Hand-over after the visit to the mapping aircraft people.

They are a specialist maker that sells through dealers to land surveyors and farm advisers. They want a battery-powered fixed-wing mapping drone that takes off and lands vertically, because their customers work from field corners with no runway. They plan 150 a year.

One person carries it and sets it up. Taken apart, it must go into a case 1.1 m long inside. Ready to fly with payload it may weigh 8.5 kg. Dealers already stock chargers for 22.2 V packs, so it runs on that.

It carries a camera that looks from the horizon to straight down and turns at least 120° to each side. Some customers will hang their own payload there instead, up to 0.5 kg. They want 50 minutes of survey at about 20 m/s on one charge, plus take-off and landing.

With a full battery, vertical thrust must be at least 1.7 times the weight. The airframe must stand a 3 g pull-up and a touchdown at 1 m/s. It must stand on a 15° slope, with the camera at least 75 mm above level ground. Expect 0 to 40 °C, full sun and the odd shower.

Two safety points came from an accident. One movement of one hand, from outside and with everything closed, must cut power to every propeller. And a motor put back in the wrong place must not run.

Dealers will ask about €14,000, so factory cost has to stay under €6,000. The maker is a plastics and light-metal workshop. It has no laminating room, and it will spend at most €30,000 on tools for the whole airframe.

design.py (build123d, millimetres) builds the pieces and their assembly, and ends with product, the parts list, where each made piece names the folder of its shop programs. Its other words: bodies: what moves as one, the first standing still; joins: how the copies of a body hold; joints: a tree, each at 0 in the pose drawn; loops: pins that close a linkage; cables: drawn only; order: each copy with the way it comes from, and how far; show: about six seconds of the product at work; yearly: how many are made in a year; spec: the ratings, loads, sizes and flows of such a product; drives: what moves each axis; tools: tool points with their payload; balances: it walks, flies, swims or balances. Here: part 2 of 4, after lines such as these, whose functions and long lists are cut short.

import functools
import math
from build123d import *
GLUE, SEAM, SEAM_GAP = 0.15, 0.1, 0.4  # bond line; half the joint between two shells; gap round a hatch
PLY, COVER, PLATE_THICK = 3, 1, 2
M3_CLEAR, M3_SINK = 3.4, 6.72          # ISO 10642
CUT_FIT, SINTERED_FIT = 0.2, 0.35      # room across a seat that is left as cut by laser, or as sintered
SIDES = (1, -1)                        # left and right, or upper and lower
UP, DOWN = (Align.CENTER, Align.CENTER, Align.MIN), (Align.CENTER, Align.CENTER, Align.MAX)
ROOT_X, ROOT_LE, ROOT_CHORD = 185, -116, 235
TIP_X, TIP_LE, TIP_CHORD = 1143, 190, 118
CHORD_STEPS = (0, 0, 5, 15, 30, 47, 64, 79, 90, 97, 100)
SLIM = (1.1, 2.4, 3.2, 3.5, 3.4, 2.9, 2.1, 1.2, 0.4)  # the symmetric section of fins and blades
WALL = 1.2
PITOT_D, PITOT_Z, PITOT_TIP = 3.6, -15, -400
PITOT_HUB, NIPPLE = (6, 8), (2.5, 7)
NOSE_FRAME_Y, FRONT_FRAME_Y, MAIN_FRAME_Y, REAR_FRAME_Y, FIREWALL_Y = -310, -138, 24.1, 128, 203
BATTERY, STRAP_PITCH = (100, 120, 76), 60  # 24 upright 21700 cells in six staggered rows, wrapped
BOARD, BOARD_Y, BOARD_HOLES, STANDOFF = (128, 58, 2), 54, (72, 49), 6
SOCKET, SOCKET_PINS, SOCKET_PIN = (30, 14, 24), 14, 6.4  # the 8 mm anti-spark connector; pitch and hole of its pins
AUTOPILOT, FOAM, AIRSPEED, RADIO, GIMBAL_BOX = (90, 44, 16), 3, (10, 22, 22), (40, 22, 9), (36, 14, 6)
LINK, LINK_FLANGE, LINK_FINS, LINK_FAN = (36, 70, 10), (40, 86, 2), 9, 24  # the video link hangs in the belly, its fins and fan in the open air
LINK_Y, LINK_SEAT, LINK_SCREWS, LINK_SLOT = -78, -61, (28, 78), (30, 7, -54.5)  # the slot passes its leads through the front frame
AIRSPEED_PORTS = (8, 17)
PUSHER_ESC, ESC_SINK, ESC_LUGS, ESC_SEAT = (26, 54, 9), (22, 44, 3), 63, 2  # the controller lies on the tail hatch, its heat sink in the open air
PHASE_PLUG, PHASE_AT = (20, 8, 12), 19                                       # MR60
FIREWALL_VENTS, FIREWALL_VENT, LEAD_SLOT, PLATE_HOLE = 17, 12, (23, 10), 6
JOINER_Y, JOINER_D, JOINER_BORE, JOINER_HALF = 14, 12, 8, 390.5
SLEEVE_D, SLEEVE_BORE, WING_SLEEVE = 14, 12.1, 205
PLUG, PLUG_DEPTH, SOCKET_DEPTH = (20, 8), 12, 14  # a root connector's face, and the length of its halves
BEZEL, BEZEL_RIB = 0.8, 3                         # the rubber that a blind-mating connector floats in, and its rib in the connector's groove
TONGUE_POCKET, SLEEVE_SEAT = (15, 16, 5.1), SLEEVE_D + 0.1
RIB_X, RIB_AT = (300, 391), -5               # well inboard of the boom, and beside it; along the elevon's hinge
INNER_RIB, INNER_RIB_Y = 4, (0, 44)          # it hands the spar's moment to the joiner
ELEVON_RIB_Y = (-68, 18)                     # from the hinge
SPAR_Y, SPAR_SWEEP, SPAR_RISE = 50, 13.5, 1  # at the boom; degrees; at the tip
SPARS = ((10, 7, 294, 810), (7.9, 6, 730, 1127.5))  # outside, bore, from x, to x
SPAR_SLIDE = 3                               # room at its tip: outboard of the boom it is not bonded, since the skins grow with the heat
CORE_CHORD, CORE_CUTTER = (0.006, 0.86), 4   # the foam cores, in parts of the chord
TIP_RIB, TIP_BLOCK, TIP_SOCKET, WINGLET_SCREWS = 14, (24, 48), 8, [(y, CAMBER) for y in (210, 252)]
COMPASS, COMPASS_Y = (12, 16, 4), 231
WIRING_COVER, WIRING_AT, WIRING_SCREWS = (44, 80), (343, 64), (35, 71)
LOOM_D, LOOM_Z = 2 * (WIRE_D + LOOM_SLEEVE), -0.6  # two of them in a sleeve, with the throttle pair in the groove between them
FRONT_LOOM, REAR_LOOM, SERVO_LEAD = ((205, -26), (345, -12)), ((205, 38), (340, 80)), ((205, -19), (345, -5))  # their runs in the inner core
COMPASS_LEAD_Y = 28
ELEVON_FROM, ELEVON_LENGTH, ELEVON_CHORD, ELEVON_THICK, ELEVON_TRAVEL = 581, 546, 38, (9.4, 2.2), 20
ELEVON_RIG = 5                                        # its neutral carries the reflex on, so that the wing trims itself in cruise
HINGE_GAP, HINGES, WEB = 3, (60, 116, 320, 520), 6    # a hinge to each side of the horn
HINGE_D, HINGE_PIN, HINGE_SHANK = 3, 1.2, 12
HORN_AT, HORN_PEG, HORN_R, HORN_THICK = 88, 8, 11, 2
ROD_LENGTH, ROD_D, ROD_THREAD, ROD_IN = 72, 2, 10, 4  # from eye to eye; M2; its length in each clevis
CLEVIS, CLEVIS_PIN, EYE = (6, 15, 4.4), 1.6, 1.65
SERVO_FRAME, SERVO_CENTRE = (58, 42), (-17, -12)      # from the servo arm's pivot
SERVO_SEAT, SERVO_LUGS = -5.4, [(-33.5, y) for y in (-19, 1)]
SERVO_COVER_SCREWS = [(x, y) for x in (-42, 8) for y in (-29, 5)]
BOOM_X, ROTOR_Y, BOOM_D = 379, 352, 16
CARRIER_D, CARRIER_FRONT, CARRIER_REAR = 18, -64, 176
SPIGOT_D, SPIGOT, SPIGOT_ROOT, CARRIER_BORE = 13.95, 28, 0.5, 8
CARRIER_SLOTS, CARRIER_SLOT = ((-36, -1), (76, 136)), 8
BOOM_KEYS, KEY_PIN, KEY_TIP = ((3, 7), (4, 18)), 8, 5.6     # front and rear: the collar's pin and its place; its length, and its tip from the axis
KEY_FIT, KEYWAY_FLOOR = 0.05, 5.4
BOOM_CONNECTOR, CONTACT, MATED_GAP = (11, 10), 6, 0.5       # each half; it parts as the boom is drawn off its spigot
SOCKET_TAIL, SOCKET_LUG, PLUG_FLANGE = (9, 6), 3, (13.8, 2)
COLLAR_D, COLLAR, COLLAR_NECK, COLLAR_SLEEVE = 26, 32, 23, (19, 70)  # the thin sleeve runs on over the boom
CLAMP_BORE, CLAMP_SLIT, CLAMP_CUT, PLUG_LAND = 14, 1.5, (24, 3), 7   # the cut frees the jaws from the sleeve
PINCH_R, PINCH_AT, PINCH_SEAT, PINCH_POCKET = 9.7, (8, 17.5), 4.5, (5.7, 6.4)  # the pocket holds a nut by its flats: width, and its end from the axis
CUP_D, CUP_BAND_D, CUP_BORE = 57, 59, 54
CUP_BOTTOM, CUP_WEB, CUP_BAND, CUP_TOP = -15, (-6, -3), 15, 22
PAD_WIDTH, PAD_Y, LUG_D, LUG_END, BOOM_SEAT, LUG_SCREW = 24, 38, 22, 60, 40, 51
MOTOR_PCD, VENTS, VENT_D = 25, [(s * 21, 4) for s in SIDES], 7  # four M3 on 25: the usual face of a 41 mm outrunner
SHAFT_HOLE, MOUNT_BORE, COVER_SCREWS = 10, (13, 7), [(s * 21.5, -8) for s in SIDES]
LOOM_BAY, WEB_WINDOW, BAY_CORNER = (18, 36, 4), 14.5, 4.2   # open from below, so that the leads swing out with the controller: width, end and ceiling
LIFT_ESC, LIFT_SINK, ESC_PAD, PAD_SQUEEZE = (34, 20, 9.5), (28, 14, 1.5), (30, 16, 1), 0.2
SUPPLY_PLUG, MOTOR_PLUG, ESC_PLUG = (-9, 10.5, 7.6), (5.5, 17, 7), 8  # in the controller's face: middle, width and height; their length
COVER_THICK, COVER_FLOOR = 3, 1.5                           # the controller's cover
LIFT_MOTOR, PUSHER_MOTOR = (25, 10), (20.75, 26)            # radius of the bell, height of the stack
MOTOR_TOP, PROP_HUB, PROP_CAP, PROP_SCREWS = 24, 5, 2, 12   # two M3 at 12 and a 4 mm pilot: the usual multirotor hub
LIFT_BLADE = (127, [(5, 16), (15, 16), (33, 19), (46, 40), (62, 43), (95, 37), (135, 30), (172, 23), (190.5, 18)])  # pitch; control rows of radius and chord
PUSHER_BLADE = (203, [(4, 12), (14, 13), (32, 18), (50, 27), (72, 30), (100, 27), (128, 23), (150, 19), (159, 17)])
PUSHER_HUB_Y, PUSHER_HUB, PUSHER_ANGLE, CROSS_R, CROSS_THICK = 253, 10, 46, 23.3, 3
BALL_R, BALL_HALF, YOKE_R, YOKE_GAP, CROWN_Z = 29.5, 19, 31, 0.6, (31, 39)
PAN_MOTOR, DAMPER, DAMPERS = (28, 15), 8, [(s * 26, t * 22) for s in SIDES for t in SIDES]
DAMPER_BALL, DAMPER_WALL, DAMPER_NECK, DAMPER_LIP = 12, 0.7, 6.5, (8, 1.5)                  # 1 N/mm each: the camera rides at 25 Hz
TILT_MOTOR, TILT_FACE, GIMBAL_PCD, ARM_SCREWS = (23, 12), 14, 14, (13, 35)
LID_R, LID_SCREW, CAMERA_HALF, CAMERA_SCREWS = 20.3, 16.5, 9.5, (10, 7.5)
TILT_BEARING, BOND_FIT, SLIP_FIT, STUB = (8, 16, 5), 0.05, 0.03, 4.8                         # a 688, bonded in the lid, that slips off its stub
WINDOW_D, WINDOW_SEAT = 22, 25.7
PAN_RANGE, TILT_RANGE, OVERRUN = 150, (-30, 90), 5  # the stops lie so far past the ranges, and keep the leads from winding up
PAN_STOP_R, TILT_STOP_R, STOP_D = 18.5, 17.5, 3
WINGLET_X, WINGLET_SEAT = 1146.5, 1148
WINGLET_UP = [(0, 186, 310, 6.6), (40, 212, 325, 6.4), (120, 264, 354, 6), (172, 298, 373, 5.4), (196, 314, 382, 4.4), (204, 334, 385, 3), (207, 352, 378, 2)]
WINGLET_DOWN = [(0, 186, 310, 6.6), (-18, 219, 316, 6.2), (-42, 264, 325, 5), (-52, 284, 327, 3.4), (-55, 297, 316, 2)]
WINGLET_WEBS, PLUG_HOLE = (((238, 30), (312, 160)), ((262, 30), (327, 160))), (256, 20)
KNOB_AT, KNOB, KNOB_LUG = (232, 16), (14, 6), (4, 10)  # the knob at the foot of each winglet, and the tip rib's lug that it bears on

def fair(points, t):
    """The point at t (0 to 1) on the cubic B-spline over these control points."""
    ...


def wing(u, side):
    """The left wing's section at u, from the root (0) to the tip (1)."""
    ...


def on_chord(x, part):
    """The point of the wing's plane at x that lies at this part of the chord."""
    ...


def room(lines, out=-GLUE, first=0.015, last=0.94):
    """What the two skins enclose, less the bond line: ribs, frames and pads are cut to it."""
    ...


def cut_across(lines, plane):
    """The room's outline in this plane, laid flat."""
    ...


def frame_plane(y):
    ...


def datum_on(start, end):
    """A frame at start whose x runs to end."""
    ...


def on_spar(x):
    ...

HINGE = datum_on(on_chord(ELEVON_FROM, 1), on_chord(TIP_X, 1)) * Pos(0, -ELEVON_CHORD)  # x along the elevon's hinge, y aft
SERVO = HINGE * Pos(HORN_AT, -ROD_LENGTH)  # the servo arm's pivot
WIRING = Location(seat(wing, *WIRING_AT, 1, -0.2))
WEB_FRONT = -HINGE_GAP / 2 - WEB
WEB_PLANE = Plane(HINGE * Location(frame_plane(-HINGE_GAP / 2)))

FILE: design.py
def make_rear_web():
    """Closes the wing ahead of the elevon, and takes its hinges."""
    with BuildPart() as web:
        with BuildSketch():
            add(cut_across(wing, WEB_PLANE))
            with Locations((RIB_AT + PLY + 0.1, 0)):
                Rectangle(ELEVON_LENGTH + 1, 30, align=(Align.MIN, Align.CENTER), mode=Mode.INTERSECT)
            with Locations(*((x, 0) for x in HINGES)):
                Circle((HINGE_D + 0.1) / 2, mode=Mode.SUBTRACT)
        extrude(amount=WEB)
    return web.part


def on_spar_at(x):
    """A frame on the spar, its z pointing outboard."""
    return Location(Plane(on_spar(x), z_dir=on_spar(TIP_X) - on_spar(BOOM_X)))


@functools.cache
def make_left_tip_rib():
    """The spar slides in its socket; behind the winglet lies a compass, as far from battery and motors as the aircraft allows."""
    with BuildPart() as rib:
        with Locations((TIP_X - TIP_RIB / 2, TIP_LE + 47, 0)):
            Box(TIP_RIB, 120, 30)
        with Locations((TIP_X - TIP_BLOCK[0] / 2, COMPASS_Y - 4, 0)):
            Box(*TIP_BLOCK, 30)
        add(room(wing), mode=Mode.INTERSECT)
        with BuildSketch(Plane.YZ.offset(TIP_X)):
            with Locations(KNOB_AT):
                Circle(KNOB_LUG[1] / 2)
                Rectangle(KNOB_LUG[1], KNOB_AT[1] - 4, align=(Align.CENTER, Align.MAX))
                Circle(M3_CLEAR / 2, mode=Mode.SUBTRACT)
        extrude(amount=-KNOB_LUG[0])
        with Locations(on_spar_at(SPARS[1][3] + SPAR_SLIDE)):
            Cylinder(TIP_SOCKET / 2, 20, align=DOWN, mode=Mode.SUBTRACT)
            Cone(TIP_SOCKET / 2, 0, TIP_SOCKET / 2 * DRILL_POINT, align=UP, mode=Mode.SUBTRACT)
        with Locations(Plane.YZ.offset(TIP_X)):
            with Locations(*WINGLET_SCREWS):
                Hole(4 / 2, 7)
            with Locations((COMPASS_Y, SPAR_RISE)):
                Box(COMPASS[1] + SINTERED_FIT, COMPASS[2] + SINTERED_FIT, COMPASS[0] + 1, align=DOWN, mode=Mode.SUBTRACT)
    return rib.part


def make_right_tip_rib():
    return mirror(make_left_tip_rib(), Plane.YZ)


CORES_X = ((ROOT_X + PLUG_DEPTH + 0.3, BOOM_X - CARRIER_D / 2 - 0.4), (RIB_X[1] + PLY + 0.2, TIP_X - TIP_BLOCK[0] - 0.2))
SERVO_LEAD_END = (SERVO * Pos(-58, -9)).position


def core_channels(outer):
    """The channels that are open to the lower skin: name, width, and the two ends of the ceiling's middle."""
    def along(name, a, b, first, last, width, top):
        a, b = Vector(a), Vector(b)
        return name, width, *(a + (b - a) * (x - a.X) / (b.X - a.X) + Vector(0, 0, top) for x in (first, last))

    first, last = CORES_X[outer][0] - 6, CORES_X[outer][1] + 6
    spar = lambda size, *run: along("spar", on_spar(BOOM_X), on_spar(TIP_X), *run, size + 2 * GLUE, size / 2 + GLUE)
    if outer:
        return [spar(SPARS[0][0], first, SPARS[0][3] + 6), spar(SPARS[1][0], SPARS[0][3], last),
                along("servo lead", (RIB_X[1] + 7, SERVO_LEAD[1][1]), SERVO_LEAD_END, first, SERVO_LEAD_END.X + 16, CORE_CUTTER + 2, 1.5)]
    return [along("sleeve", (0, JOINER_Y), (1, JOINER_Y), first, last, SLEEVE_D + 2 * GLUE, SLEEVE_D / 2 + GLUE), spar(SPARS[0][0], SPARS[0][2] - 7, WIRING_AT[0]),
            along("front loom and servo lead", *((x, y + 2.4) for x, y in FRONT_LOOM), first, last, LOOM_D + 9, LOOM_D / 2),
            along("front loom's bend", (first, FRONT_LOOM[1][1] - 6), (last, FRONT_LOOM[1][1] - 6), last - 24, last, LOOM_D + 6, LOOM_D / 2),
            along("rear loom", *REAR_LOOM, first, WIRING_AT[0] - 10, LOOM_D + 4, LOOM_D / 2),
            along("compass lead", (0, COMPASS_LEAD_Y - 2), (1, COMPASS_LEAD_Y - 2), first, SPARS[0][2], 13, 1.5)]


def core_plan(outer):
    """A core's outline, with its pockets for the ribs and frames that it locates."""
    (first, last), r = CORES_X[outer], CORE_CUTTER / 2 + 0.1
    with BuildSketch() as plan:
        Polygon(*(tuple(on_chord(x, CORE_CHORD[end]))[:2] for x, end in ((first, 0), (last, 0), (last, 1), (first, 1))), align=None)
        if outer:
            with Locations(HINGE * Pos(RIB_AT + PLY / 2 - r, 0)):
                with Locations((0, WEB_FRONT - 0.2)):
                    Rectangle(ELEVON_LENGTH + 30, 60, align=Align.MIN, mode=Mode.SUBTRACT)
                with Locations((0, ELEVON_RIB_Y[0] - r)):
                    RectangleRounded(2 * r, 100, r - 0.05, align=Align.MIN, mode=Mode.SUBTRACT)
            with Locations(SERVO * Pos(SERVO_CENTRE[0], SERVO_CENTRE[1] - 1)):
                RectangleRounded(SERVO_FRAME[0] + 7.4, SERVO_FRAME[1] + 5.4, r, mode=Mode.SUBTRACT)
        else:
            with Locations((RIB_X[0] + INNER_RIB / 2, sum(INNER_RIB_Y) / 2)):
                RectangleRounded(2 * r, INNER_RIB_Y[1] - INNER_RIB_Y[0] + 2 * r, r - 0.05, mode=Mode.SUBTRACT)
            with Locations((WIRING_AT[0] - WIRING_COVER[0] / 2 - 5.4, JOINER_Y + 4)):
                RectangleRounded(80, 140, r, align=Align.MIN, mode=Mode.SUBTRACT)
    return plan.sketch


@functools.cache
def core(outer):
    """Rigid foam, bonded to both skins all over: it keeps them from buckling, and carries their joint along both edges."""
    with BuildPart() as foam:
        extrude(core_plan(outer), 20, both=True)
        add(room(wing), mode=Mode.INTERSECT)
        for _, width, start, end in core_channels(outer):
            with BuildSketch(datum_on(start, end)):
                RectangleRounded((end - start).length, width, CORE_CUTTER / 2, align=(Align.MIN, Align.CENTER))
            extrude(amount=-20, mode=Mode.SUBTRACT)
    return foam.part


def make_left_inner_core():
    return core(False)


def make_left_outer_core():
    return core(True)


def make_right_inner_core():
    return mirror(core(False), Plane.YZ)


def make_right_outer_core():
    return mirror(core(True), Plane.YZ)


@functools.cache
def make_left_wiring_frame():
    width, length = WIRING_COVER
    with BuildPart() as frame:
        with Locations(WIRING * Pos(0, 0, -2.5)):
            Box(width + 8, length + 8, 6, align=UP)
        add(room(wing), mode=Mode.INTERSECT)
        with BuildSketch(Plane(WIRING).offset(-1.5)):
            RectangleRounded(width, length, 3)
        extrude(amount=4)
        with Locations(WIRING):
            Box(2 * width, 2 * length, 4, align=UP, mode=Mode.SUBTRACT)
            Box(width - 7, length - 16, 10, mode=Mode.SUBTRACT)
            with GridLocations(*WIRING_SCREWS, 2, 2):
                Cylinder(2.8, 6, align=DOWN)
                Hole(1.7 / 2)
    return frame.part


def make_right_wiring_frame():
    return mirror(make_left_wiring_frame(), Plane.YZ)


def make_wiring_cover():
    with BuildPart() as cover:
        with BuildSketch():
            RectangleRounded(*WIRING_COVER, 3)
            with GridLocations(*WIRING_SCREWS, 2, 2):
                Circle(2.4 / 2, mode=Mode.SUBTRACT)
        extrude(amount=COVER)
    return cover.part


# ---------------------------------------------------------------- elevon and its linkage

@functools.cache
def make_left_servo_frame():
    with BuildPart() as frame:
        with Locations(SERVO * Pos(SERVO_CENTRE[0], SERVO_CENTRE[1] - 1, 2)):
            Box(SERVO_FRAME[0] + 6, SERVO_FRAME[1] + 4, 12, align=DOWN)
        with Locations(SERVO * Pos(SERVO_LUGS[0][0] - 2, -9, 0)):
            Box(10, 34, 7, align=UP)
        add(room(wing), mode=Mode.INTERSECT)
        with BuildSketch(Plane(SERVO).offset(SERVO_SEAT)):
            with Locations(SERVO_CENTRE):
                RectangleRounded(SERVO_FRAME[0] + 0.6, SERVO_FRAME[1] + 2.6, 3)
        extrude(amount=-3, mode=Mode.SUBTRACT)
        with Locations(SERVO):
            with Locations((-13.4, -9, 0)):  # the servo and its arm
                Box(33.6, 30.4, 20, mode=Mode.SUBTRACT)
            with Locations(*((x + 0.3, y, 0.75) for x, y in SERVO_LUGS)):
                Box(7.6, 6.6, 10, align=DOWN, mode=Mode.SUBTRACT)
            with Locations((-40, -9, 1)):  # its lead, and the plug that draws out with it
                Box(24, 9, 10, align=DOWN, mode=Mode.SUBTRACT)
            with Locations(*SERVO_LUGS, *SERVO_COVER_SCREWS):
                Cylinder(1.7 / 2, 20, mode=Mode.SUBTRACT)
    return frame.part


def make_right_servo_frame():
    return mirror(make_left_servo_frame(), Plane.YZ)


def make_servo_cover():
    with BuildPart() as cover:
        with BuildSketch():
            with Locations(SERVO_CENTRE):
                RectangleRounded(*SERVO_FRAME, 3)
            RectangleRounded(3.2, 13, 1, mode=Mode.SUBTRACT)
            with Locations(*SERVO_COVER_SCREWS):
                Circle(2.4 / 2, mode=Mode.SUBTRACT)
        extrude(amount=COVER)
    return cover.part


ELEVON_SECTION = [(HINGE_GAP / 2, -ELEVON_THICK[0] / 2), (ELEVON_CHORD + 1, -ELEVON_THICK[1] / 2), (ELEVON_CHORD + 1, ELEVON_THICK[1] / 2), (HINGE_GAP / 2, ELEVON_THICK[0] / 2)]
HORN_EYE = (-HORN_R * math.sin(math.radians(ELEVON_RIG)), -HORN_R * math.cos(math.radians(ELEVON_RIG)))


def make_elevon():
    with BuildPart() as elevon:
        with BuildSketch(Plane.YZ):
            Polygon(*ELEVON_SECTION, align=None)
        extrude(amount=ELEVON_LENGTH)
        with Locations(frame_plane(HINGE_GAP / 2)), Locations(*((x, 0) for x in HINGES)):
            Hole((HINGE_D + 0.1) / 2, HINGE_SHANK + 2)
        with Locations((HORN_AT, HORN_PEG)):
            Hole(3.1 / 2)
    return elevon.part


def make_horn():
    """Its eye lies under the hinge, so that arm, rod and horn form a parallelogram."""
    (front, low), (back, high) = ELEVON_SECTION[:2]
    under = lambda y: low + (high - low) * (y - front) / (back - front) - 0.05
    with BuildPart() as horn:
        with BuildSketch(Plane.YZ):
            Polygon((2.5, under(2.5)), (2.5, under(2.5) - 1), (17, under(17) - 1), (17, under(17)), align=None)
        extrude(amount=2.2, both=True)
        with BuildSketch(Plane.YZ):
            Polygon((2.5, under(2.5) - 0.5), (HORN_EYE[0] - 1.5, HORN_EYE[1] + 1.6), (HORN_EYE[0] + 1, HORN_EYE[1] - 2), (16.5, under(16.5) - 0.5), align=None)
            with Locations(HORN_EYE):
                Circle(2.4)
                Circle(EYE / 2, mode=Mode.SUBTRACT)
        extrude(amount=HORN_THICK / 2, both=True)
        with Locations((0, HORN_PEG, under(HORN_PEG) - 0.5)):
            Cylinder((3.1 - SINTERED_FIT) / 2, 8.2, align=UP)
    return horn.part


ROD_ENDS = (CLEVIS[1] - ROD_IN, ROD_LENGTH - CLEVIS[1] + ROD_IN)


def make_pushrod():
    """Threaded at both ends: half a turn of a clevis sets the elevon's neutral by one degree."""
    with BuildPart() as rod:
        with BuildSketch(frame_plane(ROD_ENDS[1])):
            Circle(ROD_D / 2)
        extrude(amount=ROD_ENDS[1] - ROD_ENDS[0])
    return rod.part


# ---------------------------------------------------------------- winglets

def slim_section(plane, chord, thick, tail):
    """A symmetric section along the plane's x, its trailing edge tail thick."""
    half = [(s * chord / 100, h * (thick - tail / 3) / 2 / max(SLIM) + s * tail / 200) for s, h in zip(CHORD_STEPS, (0, *SLIM, 0))]
    points = [fair(half, k / 8) for k in range(9)]
    skin = Edge.make_spline([*((x, -y) for x, y in points[:0:-1]), *points], parameters=list(range(17)))
    return plane * Face(Wire([skin, Edge.make_line(skin @ 1, skin @ 0)]))


def fin_sections(rows):
    rows = [fair(rows, k / 24) for k in range(25)] if len(rows) > 2 else rows
    return [slim_section(Plane((WINGLET_X, le, z), x_dir=(0, 1, 0), z_dir=(0, 0, 1)), te - le, thick, 1) for z, le, te, thick in rows]


@functools.cache
def make_left_winglet():
    (_, root_le, root_te, _), (top, le, te, thick) = WINGLET_UP[0], WINGLET_UP[3]
    hollow = [(12, root_le + 15, root_te - 24, 4.4), (top, le + 6, te - 22, thick - 2.1)]
    with BuildPart() as winglet:
        extrude(room(wing, WALL).faces().sort_by(Axis.X)[-1], WINGLET_X - TIP_X - 0.5, dir=(1, 0, 0))
        loft(fin_sections(WINGLET_UP))
        loft(fin_sections(WINGLET_DOWN))
        loft(fin_sections(hollow), mode=Mode.SUBTRACT)
        with BuildSketch(Plane.YZ.offset(WINGLET_X)):  # two webs stiffen the hollow fin
            with BuildLine() as webs:
                for web in WINGLET_WEBS:
                    Line(*web)
            trace(webs.line, 1.5)
        extrude(amount=2.1, both=True)
        with Locations(Plane.YZ.offset(TIP_X)), Locations(KNOB_AT):
            Cylinder(KNOB_LUG[1] / 2, 2 * (WINGLET_X - TIP_X) - 1, align=UP)
            Cylinder(4 / 2, 5, align=UP, mode=Mode.SUBTRACT)
        with Locations(Plane.YZ.offset(WINGLET_SEAT)), Locations(*WINGLET_SCREWS):
            Cylinder(3.1, 4, align=UP, mode=Mode.SUBTRACT)
            Hole(M3_CLEAR / 2)
        with Locations(Plane.YZ.offset(WINGLET_X)), Locations(PLUG_HOLE):  # lets the powder out; a plug closes it
            Cylinder(5 / 2, 6, align=DOWN, mode=Mode.SUBTRACT)
    return winglet.part


def make_right_winglet():
    return mirror(make_left_winglet(), Plane.YZ)


# ---------------------------------------------------------------- booms

CARRIER_ENDS = ((CARRIER_FRONT, -1, 62), (CARRIER_REAR, 1, 74))  # shoulder, way out, depth of the cable's bore
DRILL_POINT = 1 / math.tan(math.radians(59))
TAIL_SEAT = (SOCKET_TAIL[0] + 0.1, SOCKET_TAIL[1] + 1)


def keyways(end):
    """A spigot's keyway, and the notch for its socket's lug: width, where the round end's centre lies from the shoulder, and the floor from the axis."""
    pin, at = BOOM_KEYS[end]
    return (pin + KEY_FIT, at - 0.5, KEYWAY_FLOOR), (SOCKET_LUG + KEY_FIT, SPIGOT - SOCKET_LUG / 2 - 0.5, SOCKET_TAIL[0] / 2 - 1)


def make_boom_carrier():
    """Ties both booms of one side to sleeve and spar, which are bonded in it. Turned over about its axis, it serves the other wing.
    The keyways lie inboard, long and narrow in front, short and wide behind: with its motor upright, a boom from another station stops 10 mm or more short, its contacts open."""
    with BuildPart() as carrier:
        with BuildSketch() as half:
            points = []
            for shoulder, way, depth in CARRIER_ENDS:
                end, bore, (seat_d, seat_depth) = shoulder + way * SPIGOT, CARRIER_BORE / 2, TAIL_SEAT
                points += [(0, end - way * (depth + bore * DRILL_POINT)), (bore, end - way * depth), (bore, end - way * seat_depth), (seat_d / 2, end - way * seat_depth),
                           (seat_d / 2, end), (SPIGOT_D / 2 - 0.8, end), (SPIGOT_D / 2, end - way * 0.8), (SPIGOT_D / 2, shoulder), (CARRIER_D / 2, shoulder)][::-way]
            Polygon(*points, align=None)
            fillet(half.vertices().filter_by(lambda v: abs(v.X - SPIGOT_D / 2) < 0.01 and CARRIER_FRONT - 1 < v.Y < CARRIER_REAR + 1), SPIGOT_ROOT)
        revolve(axis=Axis.Y)
        for (first, last), to in zip(CARRIER_SLOTS, (CARRIER_D / 2 + 1, CARRIER_SLOT / 2)):
            with BuildSketch(Plane.YZ.offset(to)):
                with Locations(((first + last) / 2, 0)):
                    SlotOverall(last - first, CARRIER_SLOT)
            extrude(amount=-CARRIER_D - 2, mode=Mode.SUBTRACT)
        for k, (shoulder, way, _) in enumerate(CARRIER_ENDS):
            for width, start, floor in keyways(k):
                with BuildSketch(Plane.YZ.offset(-floor)):
                    SlotCenterPoint((shoulder + way * SPIGOT, 0), (shoulder + way * start, 0), width)
                extrude(amount=-CARRIER_D / 2, mode=Mode.SUBTRACT)
        with Locations(Plane.YZ), Locations((JOINER_Y, 0)):
            Hole(SLEEVE_SEAT / 2)
        with Locations(Pos(-BOOM_X, 0) * on_spar_at(BOOM_X)):
            Hole((SPARS[0][0] + 0.1) / 2)
    return carrier.part


COLLAR_BORE, PLUG_BORE, LEAD_IN = BOOM_D + 0.1, BOOM_CONNECTOR[0] + 0.1, 0.7
PLUG_SEAT = SPIGOT + BOOM_CONNECTOR[1] + MATED_GAP + PLUG_FLANGE[1]  # from the carrier's shoulder, as are the next two
PLUG_SCREW, BOOM_FOOT = PLUG_SEAT + PLUG_LAND / 2, PLUG_SEAT + PLUG_LAND
COLLAR_PROFILE = [(COLLAR_NECK / 2 - 0.5, 0), (COLLAR_NECK / 2, 0.5), (COLLAR_NECK / 2, 2), (COLLAR_D / 2, 3.5), (COLLAR_D / 2, COLLAR - 4), (COLLAR_SLEEVE[0] / 2 + 1, COLLAR),
                  (COLLAR_SLEEVE[0] / 2, COLLAR + 4), (COLLAR_SLEEVE[0] / 2, COLLAR_SLEEVE[1] - 0.4), (COLLAR_SLEEVE[0] / 2 - 0.4, COLLAR_SLEEVE[1])]


def make_boom_collar():
    """The boom's root fitting: the tube is bonded in its sleeve, the plug seats on its land, and two screws with steel nuts pinch its jaws on the spigot.
    Its x points inboard. A front boom has the thin key pin, a rear boom the thick one; screws and nuts go in from either side."""
    length, (cut_at, cut), (pocket, pocket_end) = COLLAR_SLEEVE[1], CLAMP_CUT, PINCH_POCKET
    with BuildPart() as collar:
        with BuildSketch(Plane.XZ):
            Polygon(*COLLAR_PROFILE, (COLLAR_BORE / 2 + 0.4, length), (COLLAR_BORE / 2, length - 0.4), (COLLAR_BORE / 2, BOOM_FOOT), (PLUG_BORE / 2, BOOM_FOOT),
                    (PLUG_BORE / 2, PLUG_SEAT), (CLAMP_BORE / 2, PLUG_SEAT), (CLAMP_BORE / 2, LEAD_IN), (CLAMP_BORE / 2 + LEAD_IN, 0), align=None)
        revolve(axis=Axis.Z)
        Box(COLLAR_D, CLAMP_SLIT, cut_at, align=(Align.MAX, Align.CENTER, Align.MIN), mode=Mode.SUBTRACT)
        with Locations((0, 0, cut_at)):
            Box(COLLAR_D, COLLAR_D + 2, cut, align=(Align.MAX, Align.CENTER, Align.MIN), mode=Mode.SUBTRACT)
        for side in SIDES:
            with BuildSketch(Plane.XZ.offset(side * PINCH_SEAT)):
                with Locations(*((-pocket_end, at) for at in PINCH_AT)):
                    RectangleRounded(COLLAR_D / 2, pocket, 1.6, align=(Align.MAX, Align.CENTER))
            extrude(amount=side * COLLAR_D / 2, mode=Mode.SUBTRACT)
        with Locations(Plane.XZ), Locations(*((-PINCH_R, at) for at in PINCH_AT)):
            Hole(3.2 / 2)
        for d, at in (*BOOM_KEYS, (3, PLUG_SCREW)):
            with Locations(Plane.YZ), Locations((0, at)):
                Cylinder(d / 2, COLLAR_D, align=UP, mode=Mode.SUBTRACT)
    return collar.part


ESC_TOP = CUP_WEB[0] - ESC_PAD[2]
ESC_MIDDLE = (0, -LIFT_ESC[1] / 2, ESC_TOP - LIFT_ESC[2] / 2)  # its sockets face the boom, from the motor's axis


def mount_outline(radius):
    """The motor mount in plan, with the block for its boom socket."""
    with BuildSketch() as outline:
        Circle(radius)
        Rectangle(PAD_WIDTH, LUG_END, align=(Align.CENTER, Align.MIN))
        fillet(outline.vertices().filter_by_position(Axis.Y, 20, 30), 6.5)
    return outline.sketch


def loom_bay():
    """The bay between cup and boom, in plan."""
    with BuildSketch() as bay:
        with Locations((0, LOOM_BAY[1])):
            RectangleRounded(LOOM_BAY[0], LOOM_BAY[1] - WEB_WINDOW - 1, BAY_CORNER, align=(Align.CENTER, Align.MAX))
    return bay.sketch


def web_window():
    """The motor's leads and their plug pass down through it, in plan."""
    with BuildSketch() as window:
        Circle(CUP_BORE / 2)
        split(bisect_by=frame_plane(WEB_WINDOW), keep=Keep.BOTTOM)
        fillet(window.vertices().filter_by_position(Axis.Y, WEB_WINDOW - 0.1, WEB_WINDOW + 0.1), BAY_CORNER)
    return window.sketch

def make_motor_mount():
    """A cup round the motor, with the speed controller under its web; the boom enters along y."""
    with BuildPart() as mount:
        with BuildSketch(Plane.XY.offset(CUP_BOTTOM)):
            add(mount_outline(CUP_D / 2))
            Rectangle(2 * CUP_D, 2 * PAD_Y, mode=Mode.INTERSECT)
        extrude(amount=CUP_BAND - CUP_BOTTOM)
        with Locations((0, 0, CUP_BAND)):
            Cylinder(CUP_BAND_D / 2, CUP_TOP - CUP_BAND, align=UP)
        with Locations(frame_plane(PAD_Y)):
            Cylinder(LUG_D / 2, LUG_END - PAD_Y, align=DOWN)
        for z, align in zip(CUP_WEB, (DOWN, UP)):
            with Locations((0, 0, z)):
                Cylinder(CUP_BORE / 2, 30, align=align, mode=Mode.SUBTRACT)
        with Locations(Plane.XY.offset(CUP_WEB[0]).reverse()):
            Hole(SHAFT_HOLE / 2)
            with PolarLocations(MOTOR_PCD / 2, 4, 45):
                CounterSinkHole(M3_CLEAR / 2, M3_SINK / 2, counter_sink_angle=90)
        with Locations(*VENTS):
            Hole(VENT_D / 2)
        with Locations(*COVER_SCREWS):
            Hole(2 / 2)
        with BuildSketch(Plane.XY.offset(LOOM_BAY[2])):
            add([web_window(), loom_bay()])
        extrude(amount=CUP_BOTTOM - LOOM_BAY[2], mode=Mode.SUBTRACT)
        with Locations(frame_plane(LUG_END).reverse()):
            Hole(COLLAR_BORE / 2, LUG_END - BOOM_SEAT)
            Hole(MOUNT_BORE[0] / 2, LUG_END - BOOM_SEAT + MOUNT_BORE[1])
            Cone(COLLAR_BORE / 2, COLLAR_BORE / 2 + 0.5, 0.5, align=DOWN, mode=Mode.SUBTRACT)
        with Locations((0, LUG_SCREW, 0)):
            Cylinder(2.5 / 2, LUG_D, align=DOWN, mode=Mode.SUBTRACT)
    return mount.part


def make_controller_cover():
    """The rim under a motor mount. It presses the controller on its pad, and closes the loom's bay; the controller's fins show in its window."""
    floor = CUP_BOTTOM - COVER_THICK + COVER_FLOOR
    with BuildPart() as cover:
        with BuildSketch(Plane.XY.offset(CUP_BOTTOM)):
            add(mount_outline(CUP_BAND_D / 2))
            Rectangle(2 * CUP_D, 2 * PAD_Y, mode=Mode.INTERSECT)
        extrude(amount=-COVER_THICK)
        fillet(cover.faces().sort_by(Axis.Z)[0].edges(), 1.2)
        with Locations((0, 0, CUP_BOTTOM)):
            Cylinder(CUP_BORE / 2 - 0.2, 2, align=UP)
        with BuildSketch(Plane.XY.offset(floor)):
            Circle(CUP_BORE / 2 - 1.6)
            add(loom_bay())
        extrude(amount=5, mode=Mode.SUBTRACT)
        with Locations(*((*at, floor) for at in COVER_SCREWS)):
            Cylinder(3.4, CUP_WEB[0] - floor, align=UP)
        with Locations(*(Pos(*at, CUP_BOTTOM - COVER_THICK) * Rot(0, 180, 0) for at in COVER_SCREWS)):
            CounterBoreHole(2.4 / 2, 4.4 / 2, 9)
        with BuildSketch(Plane.XY.offset(floor)):
            with Locations(ESC_MIDDLE[:2]):
                RectangleRounded(LIFT_SINK[0] + 0.6, LIFT_SINK[1] + 0.6, 1.2)
            with Locations((0, WEB_WINDOW)), GridLocations(0, 5, 1, 2):  # the air from the motor leaves here, and rain
                SlotOverall(LIFT_SINK[0] - 4, 2.5)
        extrude(amount=-COVER_FLOOR, mode=Mode.SUBTRACT)
    return cover.part


def make_propeller_cap():
    with BuildPart() as cap:
        with BuildSketch():
            Circle(10)
            Circle(4.2 / 2, mode=Mode.SUBTRACT)
            with GridLocations(PROP_SCREWS, 0, 2, 1):
                Circle(3.2 / 2, mode=Mode.SUBTRACT)
        extrude(amount=PROP_CAP)
    return cap.part


# ---------------------------------------------------------------- camera ball, about its centre

ARM_X = BALL_HALF + YOKE_GAP
PAN_LUG = 180 - PAN_RANGE - OVERRUN - math.degrees(math.asin(STOP_D / 2 / PAN_STOP_R))  # half of its angle
TILT_PEGS = (TILT_RANGE[1] - TILT_RANGE[0]) / 2 + OVERRUN + 2 * math.degrees(math.asin(STOP_D / 2 / TILT_STOP_R))  # to each side of straight down


def make_gimbal_plate():
    with BuildPart() as plate:
        with BuildSketch():
            RectangleRounded(2 * DAMPERS[0][0] + DAMPER_BALL - 1, 2 * DAMPERS[0][1] + DAMPER_BALL - 1, DAMPER_BALL / 2 - 0.5)
            with GridLocations(2 * DAMPERS[0][0] + 14, 0, 2, 1):
                Circle(15, mode=Mode.SUBTRACT)
            Circle(PLATE_HOLE / 2, mode=Mode.SUBTRACT)
            with Locations(*DAMPERS):
                Circle(DAMPER_NECK / 2, mode=Mode.SUBTRACT)
            with Locations((0, -PAN_STOP_R)):
                Circle(3.2 / 2, mode=Mode.SUBTRACT)
            with GridLocations(GIMBAL_PCD, 0, 2, 1):
                Circle(2.2 / 2, mode=Mode.SUBTRACT)
        extrude(amount=PLATE_THICK)
    return plate.part


def make_yoke_crown():
    with BuildPart() as crown:
        with BuildSketch(Plane.XY.offset(CROWN_Z[0])):
            Circle(YOKE_R)
            Rectangle(2 * ARM_X, 2 * YOKE_R + 2, mode=Mode.INTERSECT)
            Circle(3, mode=Mode.SUBTRACT)
        extrude(amount=CROWN_Z[1] - CROWN_Z[0])
        with BuildSketch(Plane.YZ.rotated((0, 0, -PAN_LUG))):  # the lug that meets the stop screw
            with Locations((PAN_STOP_R, CROWN_Z[1])):
                Rectangle(6, 5, align=(Align.CENTER, Align.MIN))
        revolve(axis=Axis.Z, revolution_arc=2 * PAN_LUG)
        with Locations((0, 0, CROWN_Z[0])):  # the cables' way into both arms
            Box(2 * YOKE_R, 5, 5.5, align=UP, mode=Mode.SUBTRACT)
        with Locations(Plane.XY.offset(CROWN_Z[0]).reverse()), GridLocations(0, GIMBAL_PCD, 1, 2):
            CounterBoreHole(2.4 / 2, 4.4 / 2, 5)
        for s in SIDES:
            with Locations(Plane((s * ARM_X, 0, ARM_SCREWS[1]), x_dir=(0, 1, 0), z_dir=(s, 0, 0))), GridLocations(2 * ARM_SCREWS[0], 0, 2, 1):
                Hole(3 / 2, 5)
    return crown.part


def capsule(radius, top):
    with BuildPart() as body:
        with BuildSketch(Plane.XZ):
            Circle(radius)
            split(bisect_by=Plane.YZ)
            Rectangle(radius, top, align=Align.MIN)
        revolve(axis=Axis.Z)
    return body.part.rotate(Axis.Z, 180)


def yoke_arm(hub, hub_from):
    """A cheek of the yoke, which carries on the ball's curve, with a hub on the tilt axis."""
    with BuildPart() as arm:
        add(capsule(YOKE_R, CROWN_Z[1]))
        add(capsule(YOKE_R - 1.5, CROWN_Z[1] - 1.5), mode=Mode.SUBTRACT)
        with Locations(Plane.YZ.offset(hub_from)):
            Cylinder(hub / 2, math.sqrt((YOKE_R - 0.4) ** 2 - hub ** 2 / 4) - hub_from, align=UP)
        with Locations(Plane.YZ.offset(ARM_X)), Locations((0, ARM_SCREWS[1])), GridLocations(2 * ARM_SCREWS[0], 0, 2, 1):
            Cylinder(3.4, 6.4, align=UP)
        split(bisect_by=Plane.YZ.offset(ARM_X))
        with Locations(Plane.YZ.offset(YOKE_R)), Locations((0, ARM_SCREWS[1])), GridLocations(2 * ARM_SCREWS[0], 0, 2, 1):
            CounterBoreHole(2.4 / 2, 4.4 / 2, YOKE_R - ARM_X - 3)
    return arm.part


def make_motor_arm():
    back = TILT_FACE + TILT_MOTOR[1]
    with BuildPart() as arm:
        with Locations(Plane.YZ.offset(ARM_X)), PolarLocations(TILT_STOP_R, 2, -90 - TILT_PEGS, 4 * TILT_PEGS):  # the ball's peg stops on these
            Cylinder(STOP_D / 2, 8, align=UP)
        add(capsule(YOKE_R - 0.5, CROWN_Z[1]), mode=Mode.INTERSECT)
        add(yoke_arm(21, back))
        with Locations(Plane.YZ.offset(YOKE_R)), GridLocations(GIMBAL_PCD, 0, 2, 1):
            CounterBoreHole(2.4 / 2, 4.4 / 2, YOKE_R - back - 2)
    return arm.part


def make_bearing_arm():
    with BuildPart() as arm:
        add(yoke_arm(10, ARM_X))
        with Locations(Plane.YZ.offset(ARM_X)):
            Cylinder(10 / 2, YOKE_GAP, align=DOWN)
            Cylinder((TILT_BEARING[0] - SLIP_FIT) / 2, YOKE_GAP + STUB, align=DOWN)
        chamfer(arm.edges().sort_by(Axis.X)[0], 0.4)
        with Locations(Plane.YZ.offset(YOKE_R - 3)):  # the camera's cable goes in along the axis
            Cylinder(4 / 2, 20, align=DOWN, mode=Mode.SUBTRACT)
            Box(3, 8, 7.4, align=(Align.CENTER, Align.MIN, Align.MAX), mode=Mode.SUBTRACT)
    return arm.part


def make_camera_ball():
    """The drum that tilts; it looks along -y."""
    with BuildPart() as ball:
        Sphere(BALL_R, rotation=(0, 90, 0))
        Box(2 * BALL_HALF, 80, 80, mode=Mode.INTERSECT)
        with BuildPart(mode=Mode.SUBTRACT):
            Sphere(BALL_R - 1.5, rotation=(0, 90, 0))
            with Locations(Plane.YZ.offset(BALL_HALF - 1.5)):
                Box(80, 80, 2 * BALL_HALF - 3.5, align=DOWN, mode=Mode.INTERSECT)
            with Locations(Plane.YZ.offset(TILT_FACE - 2)):
                Cylinder(TILT_MOTOR[0] / 2 + 2.5, 10, align=UP, mode=Mode.SUBTRACT)
            with Locations(frame_plane(-24)):
                Cylinder(WINDOW_D / 2 + 1.5, 10, align=UP, mode=Mode.SUBTRACT)
            with Locations((2 - BALL_HALF, 0, 0)), Locations((0, 0, LID_SCREW + 7), (0, 0, -LID_SCREW - 7)):
                Box(12, 6, 20, mode=Mode.SUBTRACT)
        with Locations(Plane.YZ.offset(TILT_FACE)):
            Cylinder(TILT_MOTOR[0] / 2 + 1, 10, align=UP, mode=Mode.SUBTRACT)
            with GridLocations(0, GIMBAL_PCD, 1, 2):
                Hole(2.4 / 2, 3)
        with Locations(Plane.YZ.offset(BALL_HALF)), PolarLocations(TILT_STOP_R, 1, -90 - sum(TILT_RANGE) / 2):
            Cylinder(STOP_D / 2, 2.8, align=UP)
        with Locations(Plane.YZ.offset(2 - BALL_HALF)):
            Cylinder(LID_R + 0.2, 3, align=DOWN, mode=Mode.SUBTRACT)
            with GridLocations(0, 2 * LID_SCREW, 1, 2):
                Cylinder(3 / 2, 7, align=UP, mode=Mode.SUBTRACT)
        with Locations(frame_plane(-WINDOW_SEAT)):
            Cylinder((WINDOW_D + SINTERED_FIT) / 2, 6, align=UP, mode=Mode.SUBTRACT)
            Hole(WINDOW_D / 2 - 1.5, 4)
    return ball.part


def make_ball_lid():
    """Carries the camera and the tilt bearing."""
    with BuildPart() as lid:
        with Locations(Plane.YZ.offset(-BALL_HALF)):
            Cylinder(LID_R, 2, align=UP)
            Cylinder(9.8, 6.2, align=UP)
            with Locations(*((CAMERA_SCREWS[0], s * CAMERA_SCREWS[1]) for s in SIDES)):
                Cylinder(3.2, BALL_HALF - CAMERA_HALF, align=UP)
                Hole(2.4 / 2)
            Cylinder((TILT_BEARING[1] + BOND_FIT) / 2, TILT_BEARING[2], align=UP, mode=Mode.SUBTRACT)
            Hole(14 / 2)
            with GridLocations(0, 2 * LID_SCREW, 1, 2):
                Hole(2.4 / 2)
    return lid.part


# ---------------------------------------------------------------- bought units

def ring(outside, bore, length):
    with BuildPart() as part:
        Cylinder(outside / 2, length, align=UP)
        Hole(bore / 2)
    return part.part


def tube(outside, bore, length, inside=False):
    """A tube with a lead-in at both ends, outside or inside."""
    with BuildPart() as part:
        add(ring(outside, bore, length))
        chamfer(part.edges().filter_by(GeomType.CIRCLE).group_by(SortBy.RADIUS)[0 if inside else -1], min((outside - bore) / 4, 0.8))
    return part.part


def turned(*profile):
    """A solid of revolution from (radius, z), closed on the axis."""
    with BuildPart() as part:
        with BuildSketch(Plane.XZ):
            Polygon((0, profile[0][1]), *profile, (0, profile[-1][1]), align=None)
        revolve(axis=Axis.Z)
    return part.part


def unit(width, length, height, corner=2.0, sockets=(), fins=0):
    """A boxed unit that stands on z = 0; sockets are (x, y, width, length) in its top."""
    with BuildPart() as box:
        with BuildSketch():
            RectangleRounded(width, length, corner)
        extrude(amount=height)
        for x, y, *size in sockets:
            with Locations((x, y, height)):
                Box(*size, 3, align=DOWN, mode=Mode.SUBTRACT)
        if fins:
            with Locations((0, 0, height)), GridLocations(width / (fins + 1), 0, fins, 1):
                Box(width / (fins + 1) / 2, length, 2, align=DOWN, mode=Mode.SUBTRACT)
    return box.part


TEETH, POLES, STACK_Z = 12, 14, 9
BELL_RING, BELL_MAGNET = 1.9, 1.4                            # thickness of the steel ring, and of the magnets in it
MOTOR_BEARING, BEARING_SHOULDER = (5, 11, 5), 9.6            # a 685, and the stator's bore between the two
SHAFT_CLIP, CLIP_PLAY, SHAFT_END = (3.2, 7.3, 0.6), 0.05, 2  # a DIN 6799 clip: groove, outside, thickness; the shaft's end below the base


def make_stator(radius, stack):
    with BuildPart() as stator:
        Cylinder(17, 6, align=UP)
        Cylinder(7, STACK_Z + stack + 1, align=UP)
        with BuildSketch(Plane.XY.offset(STACK_Z)):
            Circle(radius - 3.7)
            Circle(radius - 4.9, mode=Mode.SUBTRACT)
            with PolarLocations(radius - 4, TEETH, 180 / TEETH):
                Rectangle(4, 2, mode=Mode.SUBTRACT)
            Circle(11)
            with PolarLocations((radius + 5.5) / 2, TEETH):
                Rectangle(radius - 14.3, 3.2)
        extrude(amount=stack)
        Hole(BEARING_SHOULDER / 2)
        with Locations(*motor_bearings(stack, Location())):
            Cylinder(MOTOR_BEARING[1] / 2, MOTOR_BEARING[2], align=UP, mode=Mode.SUBTRACT)
        with PolarLocations(MOTOR_PCD / 2, 4):
            Cylinder(3 / 2, 6, align=UP, mode=Mode.SUBTRACT)
    return stator.part


def make_winding(radius, stack):
    with BuildPart() as winding:
        with Locations((0, 0, STACK_Z + stack / 2)), PolarLocations((radius + 5.8) / 2, TEETH):
            Box(radius - 16.6, 5.6, stack + 3.4)
            Box(radius, 3.2, stack, mode=Mode.SUBTRACT)
        with BuildSketch(Plane.XY.offset(STACK_Z - 2.4)):
            Circle(13.5)
            Circle(11.5, mode=Mode.SUBTRACT)
        extrude(amount=1.2)
    return winding.part


def make_motor_bearing():
    """A shielded 685."""
    with BuildPart() as bearing:
        add(ring(MOTOR_BEARING[1], MOTOR_BEARING[0], MOTOR_BEARING[2]))
        with Locations((0, 0, 0), (0, 0, 4.7)):
            add(ring(9.6, 6.9, 0.3), mode=Mode.SUBTRACT)
    return bearing.part


def make_shaft_clip():
    """Hands a rotor's pull to the inner ring of the bearing in the motor's base, which lies on z = 0."""
    groove, outside, thickness = SHAFT_CLIP
    with BuildPart() as clip:
        with BuildSketch(Plane.XY.offset(-CLIP_PLAY)):
            Circle(outside / 2)
            Circle(groove / 2, mode=Mode.SUBTRACT)
            Rectangle(outside, 2.7, align=(Align.MIN, Align.CENTER), mode=Mode.SUBTRACT)
            with PolarLocations(groove / 2, 2, 120, 240):
                Circle(1, mode=Mode.SUBTRACT)
        extrude(amount=-thickness)
    return clip.part


def bell(radius, stack, boss):
    """An outrunner's rotor: shaft, spoked top, steel ring and magnets."""
    top = STACK_Z + stack + 3
    with BuildPart() as rotor:
        with Locations((0, 0, STACK_Z - 2.5)):
            Cylinder(radius, stack + 8.5, align=UP)
            chamfer(rotor.edges().sort_by(Axis.Z)[-1], 1.2)
            Cylinder(radius - BELL_RING, stack + 5.5, align=UP, mode=Mode.SUBTRACT)
        with Locations((0, 0, top)), PolarLocations((radius + 8) / 2, 6):
            Cylinder((radius - 14) / 2, 4, align=UP, mode=Mode.SUBTRACT)
        with Locations((0, 0, STACK_Z)), PolarLocations(radius - BELL_RING, POLES):
            Box(2 * BELL_MAGNET, 0.27 * radius, stack, align=UP)
        with Locations((0, 0, top - 0.7)):
            Cylinder(9.5, boss + 3.7, align=UP)
            Cylinder(6.8 / 2, 1.25, align=DOWN)
            Cylinder(4.97 / 2, top - 0.7 + SHAFT_END, align=DOWN)
        with Locations((0, 0, -CLIP_PLAY - SHAFT_CLIP[2])):
            add(ring(SHAFT_CLIP[1], SHAFT_CLIP[0], SHAFT_CLIP[2] + CLIP_PLAY), mode=Mode.SUBTRACT)
    return rotor.part


def make_lift_rotor():
    with BuildPart() as rotor:
        add(bell(*LIFT_MOTOR, 2))
        with Locations((0, 0, MOTOR_TOP - CUP_WEB[1])):
            Cylinder(4 / 2, PROP_HUB + PROP_CAP, align=UP)
            with GridLocations(PROP_SCREWS, 0, 2, 1):
                Hole(3 / 2, 6)
    return rotor.part


def make_pusher_rotor():
    with BuildPart() as rotor:
        add(bell(*PUSHER_MOTOR, 6))
        with Locations((0, 0, PUSHER_HUB_Y - FIREWALL_Y - CROSS_THICK)):
            Cylinder(6 / 2, PUSHER_HUB + 10, align=UP)
    return rotor.part


def propeller(blade, hand, hub_r, hub, bore, steepest):
    """Two blades along x; thrust is toward +z, and hand 1 turns anticlockwise about it."""
    pitch, rows = blade
    sections = []
    twisted = [(r, chord, min(math.degrees(math.atan(pitch / (2 * math.pi * r))), max(r - hub_r, 0) * 0.7, steepest)) for r, chord in rows]
    for radius, chord, angle in (fair(twisted, k / 24) for k in range(25)):
        plane = Plane((radius, 0, hub / 2), x_dir=(0, -hand, 0), z_dir=(1, 0, 0)).rotated((hand * angle, 0, 0))
        sections.append(slim_section(Plane(plane.origin - plane.x_dir * 0.42 * chord, plane.x_dir, plane.z_dir), chord, 1.2 + 0.62 * hub * (1 - radius / rows[-1][0]) ** 2, 0.5))
    with BuildPart() as prop:
        Cylinder(hub_r, hub, align=UP)
        with PolarLocations(0, 2):
            add(Solid.make_loft([s.outer_wire() for s in sections]))
        Hole(bore / 2)
    return prop.part


def make_lift_propeller(hand):
    with BuildPart() as prop:
        add(propeller(LIFT_BLADE, hand, 11, PROP_HUB, 4.1, 20))
        with GridLocations(PROP_SCREWS, 0, 2, 1):
            Hole(3.2 / 2)
    return prop.part


def make_pusher_propeller():
    """It turns so as to tighten its nut; the tips are raked."""
    tip = PUSHER_BLADE[1][-1][0]
    with BuildPart() as prop:
        add(propeller(PUSHER_BLADE, -1, 9, PUSHER_HUB, 6.1, 30))
        with PolarLocations(0, 2), Locations(Pos(tip, 8) * Rot(0, 0, -35)):
            Box(20, 60, 40, align=(Align.MIN, Align.CENTER, Align.CENTER), mode=Mode.SUBTRACT)
    return prop.part


def gimbal_motor_half(size, rotor, bore):
    """The rotor's face lies at z = 0 and the stator's at the motor's length; each has two M2 holes."""
    d, length = size
    with BuildPart() as half:
        if rotor:
            Cylinder(d / 2, length - 4.8, align=UP)
            with Locations((0, 0, 4.3)):
                Cylinder(d / 2 - 2, length, align=UP, mode=Mode.SUBTRACT)
            Cylinder(bore / 2 + 1, length - 1, align=UP)
            Hole(bore / 2)
            with GridLocations(0, GIMBAL_PCD, 1, 2):
                Cylinder(2 / 2, 4.3, align=UP, mode=Mode.SUBTRACT)
        else:
            with Locations((0, 0, length)):
                Cylinder(d / 2, 4.3, align=DOWN)
                Cylinder(d / 2 - 2.4, length - 4.7, align=DOWN)
                Hole(bore / 2 + 1.03)
                with GridLocations(GIMBAL_PCD, 0, 2, 1):
                    Hole(2 / 2, 4.3)
    return half.part


def make_camera():
    with BuildPart() as camera:
        with Locations((0, 3, 0)):
            Box(2 * CAMERA_HALF, 22, 22)
        with Locations(frame_plane(-8)):
            Cylinder(8.5, 10, align=UP)
        with Locations(Plane.YZ.offset(-CAMERA_HALF)), Locations(*((CAMERA_SCREWS[0], s * CAMERA_SCREWS[1]) for s in SIDES)):
            Cylinder(2 / 2, 4, align=UP, mode=Mode.SUBTRACT)
    return camera.part


def make_servo_case():
    """A flat wing servo, its output on the x axis."""
    with BuildPart() as case:
        with Locations((-16, -9, 0)):
            Box(28, 30, 10)
        fillet(case.edges().filter_by(Axis.X), 1.5)
        with Locations(*((x + 0.25, y) for x, y in SERVO_LUGS)):
            Box(6.5, 6, 1.5)
        with Locations(*SERVO_LUGS):
            Hole(2.3 / 2)
        with Locations(Plane.YZ.offset(-2)):
            Hole(4.05 / 2, 6)
    return case.part


def make_servo_arm():
    with BuildPart() as arm:
        with BuildSketch(Plane.YZ):
            Circle(3.2)
            with Locations((0, -HORN_R / 2)):
                SlotCenterToCenter(HORN_R, 4.6, rotation=90)
            with Locations((0, -HORN_R)):
                Circle(EYE / 2, mode=Mode.SUBTRACT)
        extrude(amount=HORN_THICK / 2, both=True)
        with Locations(Plane.YZ):
            Cylinder(4 / 2, 7.9, align=DOWN)
    return arm.part


def make_clevis():
    """Its pin lies on the x axis, and the rod screws in along y."""
    width, length, height = CLEVIS
    with BuildPart() as clevis:
        with BuildSketch(Plane.YZ):
            with Locations((3, 0)):
                SlotCenterToCenter(6, height)
        extrude(amount=width / 2, both=True)
        with Locations(frame_plane(length)):
            Cylinder(height / 2 - 0.2, length - 6, align=UP)
            Cylinder(ROD_D / 2, ROD_IN + 3, align=UP, mode=Mode.SUBTRACT)
        Box(HORN_THICK + 0.6, 11, height, mode=Mode.SUBTRACT)
        Cylinder(CLEVIS_PIN / 2, width, rotation=(0, 90, 0), mode=Mode.SUBTRACT)
    return clevis.part


def make_clevis_pin():
    with BuildPart() as pin:
        add(turned((CLEVIS_PIN / 2, -CLEVIS[0]), (CLEVIS_PIN / 2, 0), (1.5, 0), (1.5, 1.2)))
        with Locations((0, 0, 1.2)):
            Box(0.4, 3, 0.5, align=DOWN, mode=Mode.SUBTRACT)
    return pin.part


def make_hinge_half(moving):
    """A pin hinge: the fork is bonded in the wing's web, the eye in the elevon."""
    way, knuckle, shank = 1 if moving else -1, HINGE_GAP / 2 - 0.2, HINGE_SHANK if moving else WEB
    with BuildPart() as half:
        with BuildSketch(Plane.YZ):
            Circle(knuckle)
            with Locations((way, 0)):
                Rectangle(2, 1.6)
        extrude(amount=0.5 if moving else 1.25, both=True)
        with Locations((0, way * (HINGE_GAP + shank) / 2, 0)):
            Cylinder(HINGE_D / 2, shank, rotation=(90, 0, 0))
        if moving:
            Cylinder(HINGE_PIN / 2 + 0.03, 2, rotation=(0, 90, 0), mode=Mode.SUBTRACT)
        else:
            Box(1.1, HINGE_GAP - 0.1, HINGE_D + 1, mode=Mode.SUBTRACT)
            Cylinder(HINGE_PIN / 2, 1.4, rotation=(0, 90, 0))
    return half.part


def boom_length(shoulder):
    return ROTOR_Y - BOOM_SEAT - abs(shoulder) - BOOM_FOOT


def make_boom(shoulder):
    """A carbon tube from its seat in the collar to its seat in the motor mount."""
    with BuildPart() as boom:
        add(ring(BOOM_D, BOOM_D - 2, boom_length(shoulder)))
        with Locations(Plane.XZ), Locations((0, boom_length(shoulder) - LUG_SCREW + BOOM_SEAT)):
            Cylinder(2.6 / 2, BOOM_D, align=UP, mode=Mode.SUBTRACT)
    return boom.part


def make_spar(outside, bore, start, end):
    """The inner spar is bored for the outer one, which stops on the shoulder."""
    run = lambda a, b: (on_spar(b) - on_spar(a)).length
    with BuildPart() as spar:
        add(tube(outside, bore, run(start, end)))
        if start < SPARS[1][2]:
            with Locations((0, 0, run(start, SPARS[1][2]))):
                Cylinder((SPARS[1][0] + 0.1) / 2, run(SPARS[1][2], end), align=UP, mode=Mode.SUBTRACT)
    return spar.part


def make_root_connector(pins):
    """The pod's socket, or the wing's plug, whose pins stand out toward -x."""
    with BuildPart() as half:
        with Locations((PLUG_DEPTH / 2 if pins else -SOCKET_DEPTH / 2, 0, 0)):
            Box(PLUG_DEPTH if pins else SOCKET_DEPTH, *PLUG)
        with Locations(Plane.YZ), GridLocations(12, 0, 2, 1):
            Cylinder(2 if pins else 2.03, 6 if pins else 7, align=DOWN, mode=Mode.ADD if pins else Mode.SUBTRACT)
        if not pins:
            add(make_socket_bezel(), mode=Mode.SUBTRACT)
    return half.part


def make_socket_bezel():
    with BuildPart() as bezel:
        with BuildSketch(Plane.YZ):
            Rectangle(*(size + 2 * BEZEL for size in PLUG))
            Rectangle(*PLUG, mode=Mode.SUBTRACT)
        extrude(amount=-SOCKET_DEPTH)
        with BuildSketch(Plane.YZ.offset(BEZEL_RIB - SOCKET_DEPTH)):
            Rectangle(*PLUG)
            Rectangle(*(size - 2 * BEZEL for size in PLUG), mode=Mode.SUBTRACT)
        extrude(amount=BEZEL_RIB)
    return bezel.part


BOOM_CONTACTS = ((-2.6, 2), (2.8, 1.75))  # place and radius; unequal, so that they mate one way only
BOOM_CODES = (0, -45)                     # the contacts' turn in the left and the right wing: a boom put upside down in the other wing stops on its pins


def make_boom_socket(turn):
    """Its back stops on the spigot's end, its tail centres it, and its lug lies in the spigot's notch."""
    (d, length), (tail_d, tail) = BOOM_CONNECTOR, SOCKET_TAIL
    with BuildPart() as socket:
        with Locations((0, 0, SPIGOT)):
            Cylinder(d / 2, length, align=UP)
            Cylinder(tail_d / 2, tail, align=DOWN)
            Box(KEYWAY_FLOOR - 0.2, SOCKET_LUG - 0.05, SOCKET_LUG / 2 + 0.5, align=(Align.MIN, Align.CENTER, Align.MAX))
            Cylinder(CARRIER_BORE / 2, tail, align=DOWN, mode=Mode.SUBTRACT)
        chamfer(socket.edges().sort_by(Axis.Z)[-1], 0.4)
        for y, radius in BOOM_CONTACTS:
            with Locations(Rot(0, 0, turn) * Pos(0, y, SPIGOT + length)):
                Hole(radius + 0.03, CONTACT + 1)
    return socket.part


def make_boom_plug(turn):
    """Its flat passes the key pin at one angle only, its flange stops on the collar's land, and a set screw in its side keeps it so."""
    (d, length), (flange_d, flange) = BOOM_CONNECTOR, PLUG_FLANGE
    with BuildPart() as plug:
        with Locations((0, 0, PLUG_SEAT)):
            Cylinder(d / 2, length, align=UP)
            Cylinder(flange_d / 2, flange, align=DOWN)
        split(bisect_by=Plane.YZ.offset(KEYWAY_FLOOR), keep=Keep.BOTTOM)
        for y, radius in BOOM_CONTACTS:
            with Locations(Rot(0, 0, turn) * Pos(0, y, PLUG_SEAT - flange)):
                Cylinder(radius, CONTACT + MATED_GAP, align=DOWN)
        with Locations(Plane.YZ.offset(COLLAR_SLEEVE[0] / 2 - 5)), Locations((0, PLUG_SCREW)):
            Cylinder(3.1 / 2, 2, align=UP, mode=Mode.SUBTRACT)
    return plug.part


def make_controller_plug(x, width, height):
    """Lies in the mount's frame, its nose in the lift controller's face."""
    with BuildPart() as plug:
        for less, length in ((0, -ESC_PLUG), (1.95, CONTACT)):  # the nose grips in the socket
            with BuildSketch(Plane.XZ):
                with Locations((x, ESC_MIDDLE[2])):
                    SlotOverall(width - less, height - less)
            extrude(amount=length)
    return plug.part


def make_lift_controller():
    """Lies in the mount's frame, its heat sink downward."""
    with BuildPart() as controller:
        with Locations(Pos(*ESC_MIDDLE[:2], ESC_TOP) * Rot(0, 180, 0)):
            add(unit(*LIFT_ESC, 3))
            add(Pos(0, 0, LIFT_ESC[2]) * unit(*LIFT_SINK, 1, fins=7))
        with BuildSketch(Plane.XZ):
            for x, width, height in (SUPPLY_PLUG, MOTOR_PLUG):
                with Locations((x, ESC_MIDDLE[2])):
                    SlotOverall(width - 2, height - 2)
        extrude(amount=CONTACT + 0.5, mode=Mode.SUBTRACT)
    return controller.part


def make_video_link():
    """Its flange seats on z = 0. Below it a fan draws outside air in, and blows it out at both ends of the fins."""
    (width, length, _), flange = LINK, LINK_FLANGE[2]
    with BuildPart() as link:
        add(unit(*LINK, 3))
        add(Rot(0, 180, 0) * unit(*LINK_FLANGE, 3))
        with GridLocations(*LINK_SCREWS, 2, 2):
            Hole(2.9 / 2)
        with Locations((0, 0, -flange)):
            with GridLocations((width - 1) / 11, 0, 12, 1):
                Box(1, length - 4, LINK_FINS, align=DOWN)
            Cylinder(LINK_FAN / 2 + 1, LINK_FINS, align=DOWN, mode=Mode.SUBTRACT)
            Cylinder(LINK_FAN / 4, LINK_FINS - 1.5, align=DOWN)
        with Locations((0, 0, -flange - LINK_FINS / 2)), PolarLocations(LINK_FAN / 3, 7):
            Box(LINK_FAN / 3, 0.6, LINK_FINS - 4, rotation=(40, 0, 0))
    return link.part


def board_socket(size, pitch, hole, key=None):
    """A two-pole socket whose pins are soldered in the power board; a rib at key admits only its own plug."""
    with BuildPart() as socket:
        add(unit(*size, 1))
        with Locations((0, 0, size[2])):
            Box(size[0] - 2, size[1] - 2, 7.5, align=DOWN, mode=Mode.SUBTRACT)
        if key is not None:
            with Locations((key, size[1] / 2 - 1.5, size[2])):
                Box(2, 2, 7.5, align=DOWN)
        with GridLocations(pitch, 0, 2, 1):
            Cylinder(hole / 2 - 0.1, BOARD[2] + 1, align=DOWN)
    return socket.part


def board_plug(size, length, key=None, loop=False):
    with BuildPart() as plug:
        add(unit(*size[:2], length, 1))
        Box(size[0] - 1.95, size[1] - 2, 7, align=DOWN)  # grips in the socket
        if key is not None:
            with Locations((key, size[1] / 2 - 1.5)):
                Box(2.4, 2.4, 7, align=DOWN, mode=Mode.SUBTRACT)
        if loop:
            with Locations((0, 0, length - 1)):
                Torus(SOCKET_PINS / 2 + 1, 2.5, rotation=(90, 0, 0))
    return plug.part


def make_pusher_controller():
    """Its heat sink stands below z = 0; on top is the socket for the motor's plug."""
    with BuildPart() as controller:
        add(unit(*PUSHER_ESC, sockets=[(0, PHASE_AT, PHASE_PLUG[0] - 2, PHASE_PLUG[1] - 2)]))
        add(Rot(0, 180, 0) * unit(*ESC_SINK, 1, fins=6))
        with BuildSketch(Plane.XY.offset(5)):
            SlotCenterToCenter(ESC_LUGS, 7, rotation=90)
            with GridLocations(0, ESC_LUGS, 1, 2):
                Circle(2.4 / 2, mode=Mode.SUBTRACT)
        extrude(amount=1)
    return controller.part


def make_phase_plug():
    with BuildPart() as plug:
        add(unit(*PHASE_PLUG, 1))
        Box(PHASE_PLUG[0] - 1.95, PHASE_PLUG[1] - 2, 2.8, align=DOWN)  # grips in the socket
    return plug.part


def make_pitot_tube():
    """Its hub stops on the nose frame; one nipple gives the total pressure, the other the static."""
    (hub_d, hub), (nipple_d, nipple) = PITOT_HUB, NIPPLE
    with BuildPart() as pitot:
        add(turned((nipple_d / 2, -hub - nipple), (nipple_d / 2, -hub), (hub_d / 2, -hub), (hub_d / 2, 0), (PITOT_D / 2, 0), (PITOT_D / 2, NOSE_FRAME_Y - PITOT_TIP)))
        with Locations(Plane.YZ), Locations((0, -hub / 2)):
            Cylinder(nipple_d / 2, hub_d / 2 + nipple, align=UP)
        Hole(1.2 / 2)
    return pitot.part


def make_airspeed_sensor():
    with BuildPart() as sensor:
        add(unit(*AIRSPEED, 1))
        with Locations(frame_plane(-AIRSPEED[1] / 2)), Locations(*((0, z) for z in AIRSPEED_PORTS)):
            Cylinder(NIPPLE[0] / 2, NIPPLE[1], align=UP)
    return sensor.part


def make_battery():
    with BuildPart() as pack:
        Box(*BATTERY, align=UP)
        fillet(pack.edges(), 2)
    return pack.part


def make_strap():
    with BuildPart() as strap:
        with BuildSketch(Plane.XZ):
            with Locations((0, (BATTERY[2] - PLY) / 2)):
                RectangleRounded(BATTERY[0] + 3, BATTERY[2] + PLY + 3, 1.5)
                Rectangle(BATTERY[0], BATTERY[2] + PLY, mode=Mode.SUBTRACT)
        extrude(amount=8, both=True)
    return strap.part


def make_autopilot():
    with BuildPart() as pilot:
        add(unit(*AUTOPILOT, 4, [(s * x, y, 6, 14) for s in SIDES for x in (27, 37) for y in (-9, 9)]))
        with Locations((0, 0, AUTOPILOT[2])):
            add(unit(38, 38, 14, 3))
    return pilot.part


def make_antenna(length):
    with BuildPart() as antenna:
        add(turned((4.4, 0), (4.4, 0.42 * length), (3.2, 0.52 * length), (2.7, length - 1.5), (1.6, length)))
        Cylinder(6.35 / 2, 8, align=UP, mode=Mode.SUBTRACT)
    return antenna.part


def make_antenna_socket():
    """SMA bulkhead socket, 1/4-36."""
    return turned((6.35 / 2, -9), (6.35 / 2, 0), (4.5, 0), (4.5, 2), (6.35 / 2, 2), (6.35 / 2, 8))


def make_gnss_antenna():
    return turned((4, -9), (4, 0), (14, 0), (14, 8), (12.5, 10))


def make_safety_switch():
    return turned((4, -10), (4, 0), (5, 0), (5, 0.6), (3, 0.6), (3, 1.2))
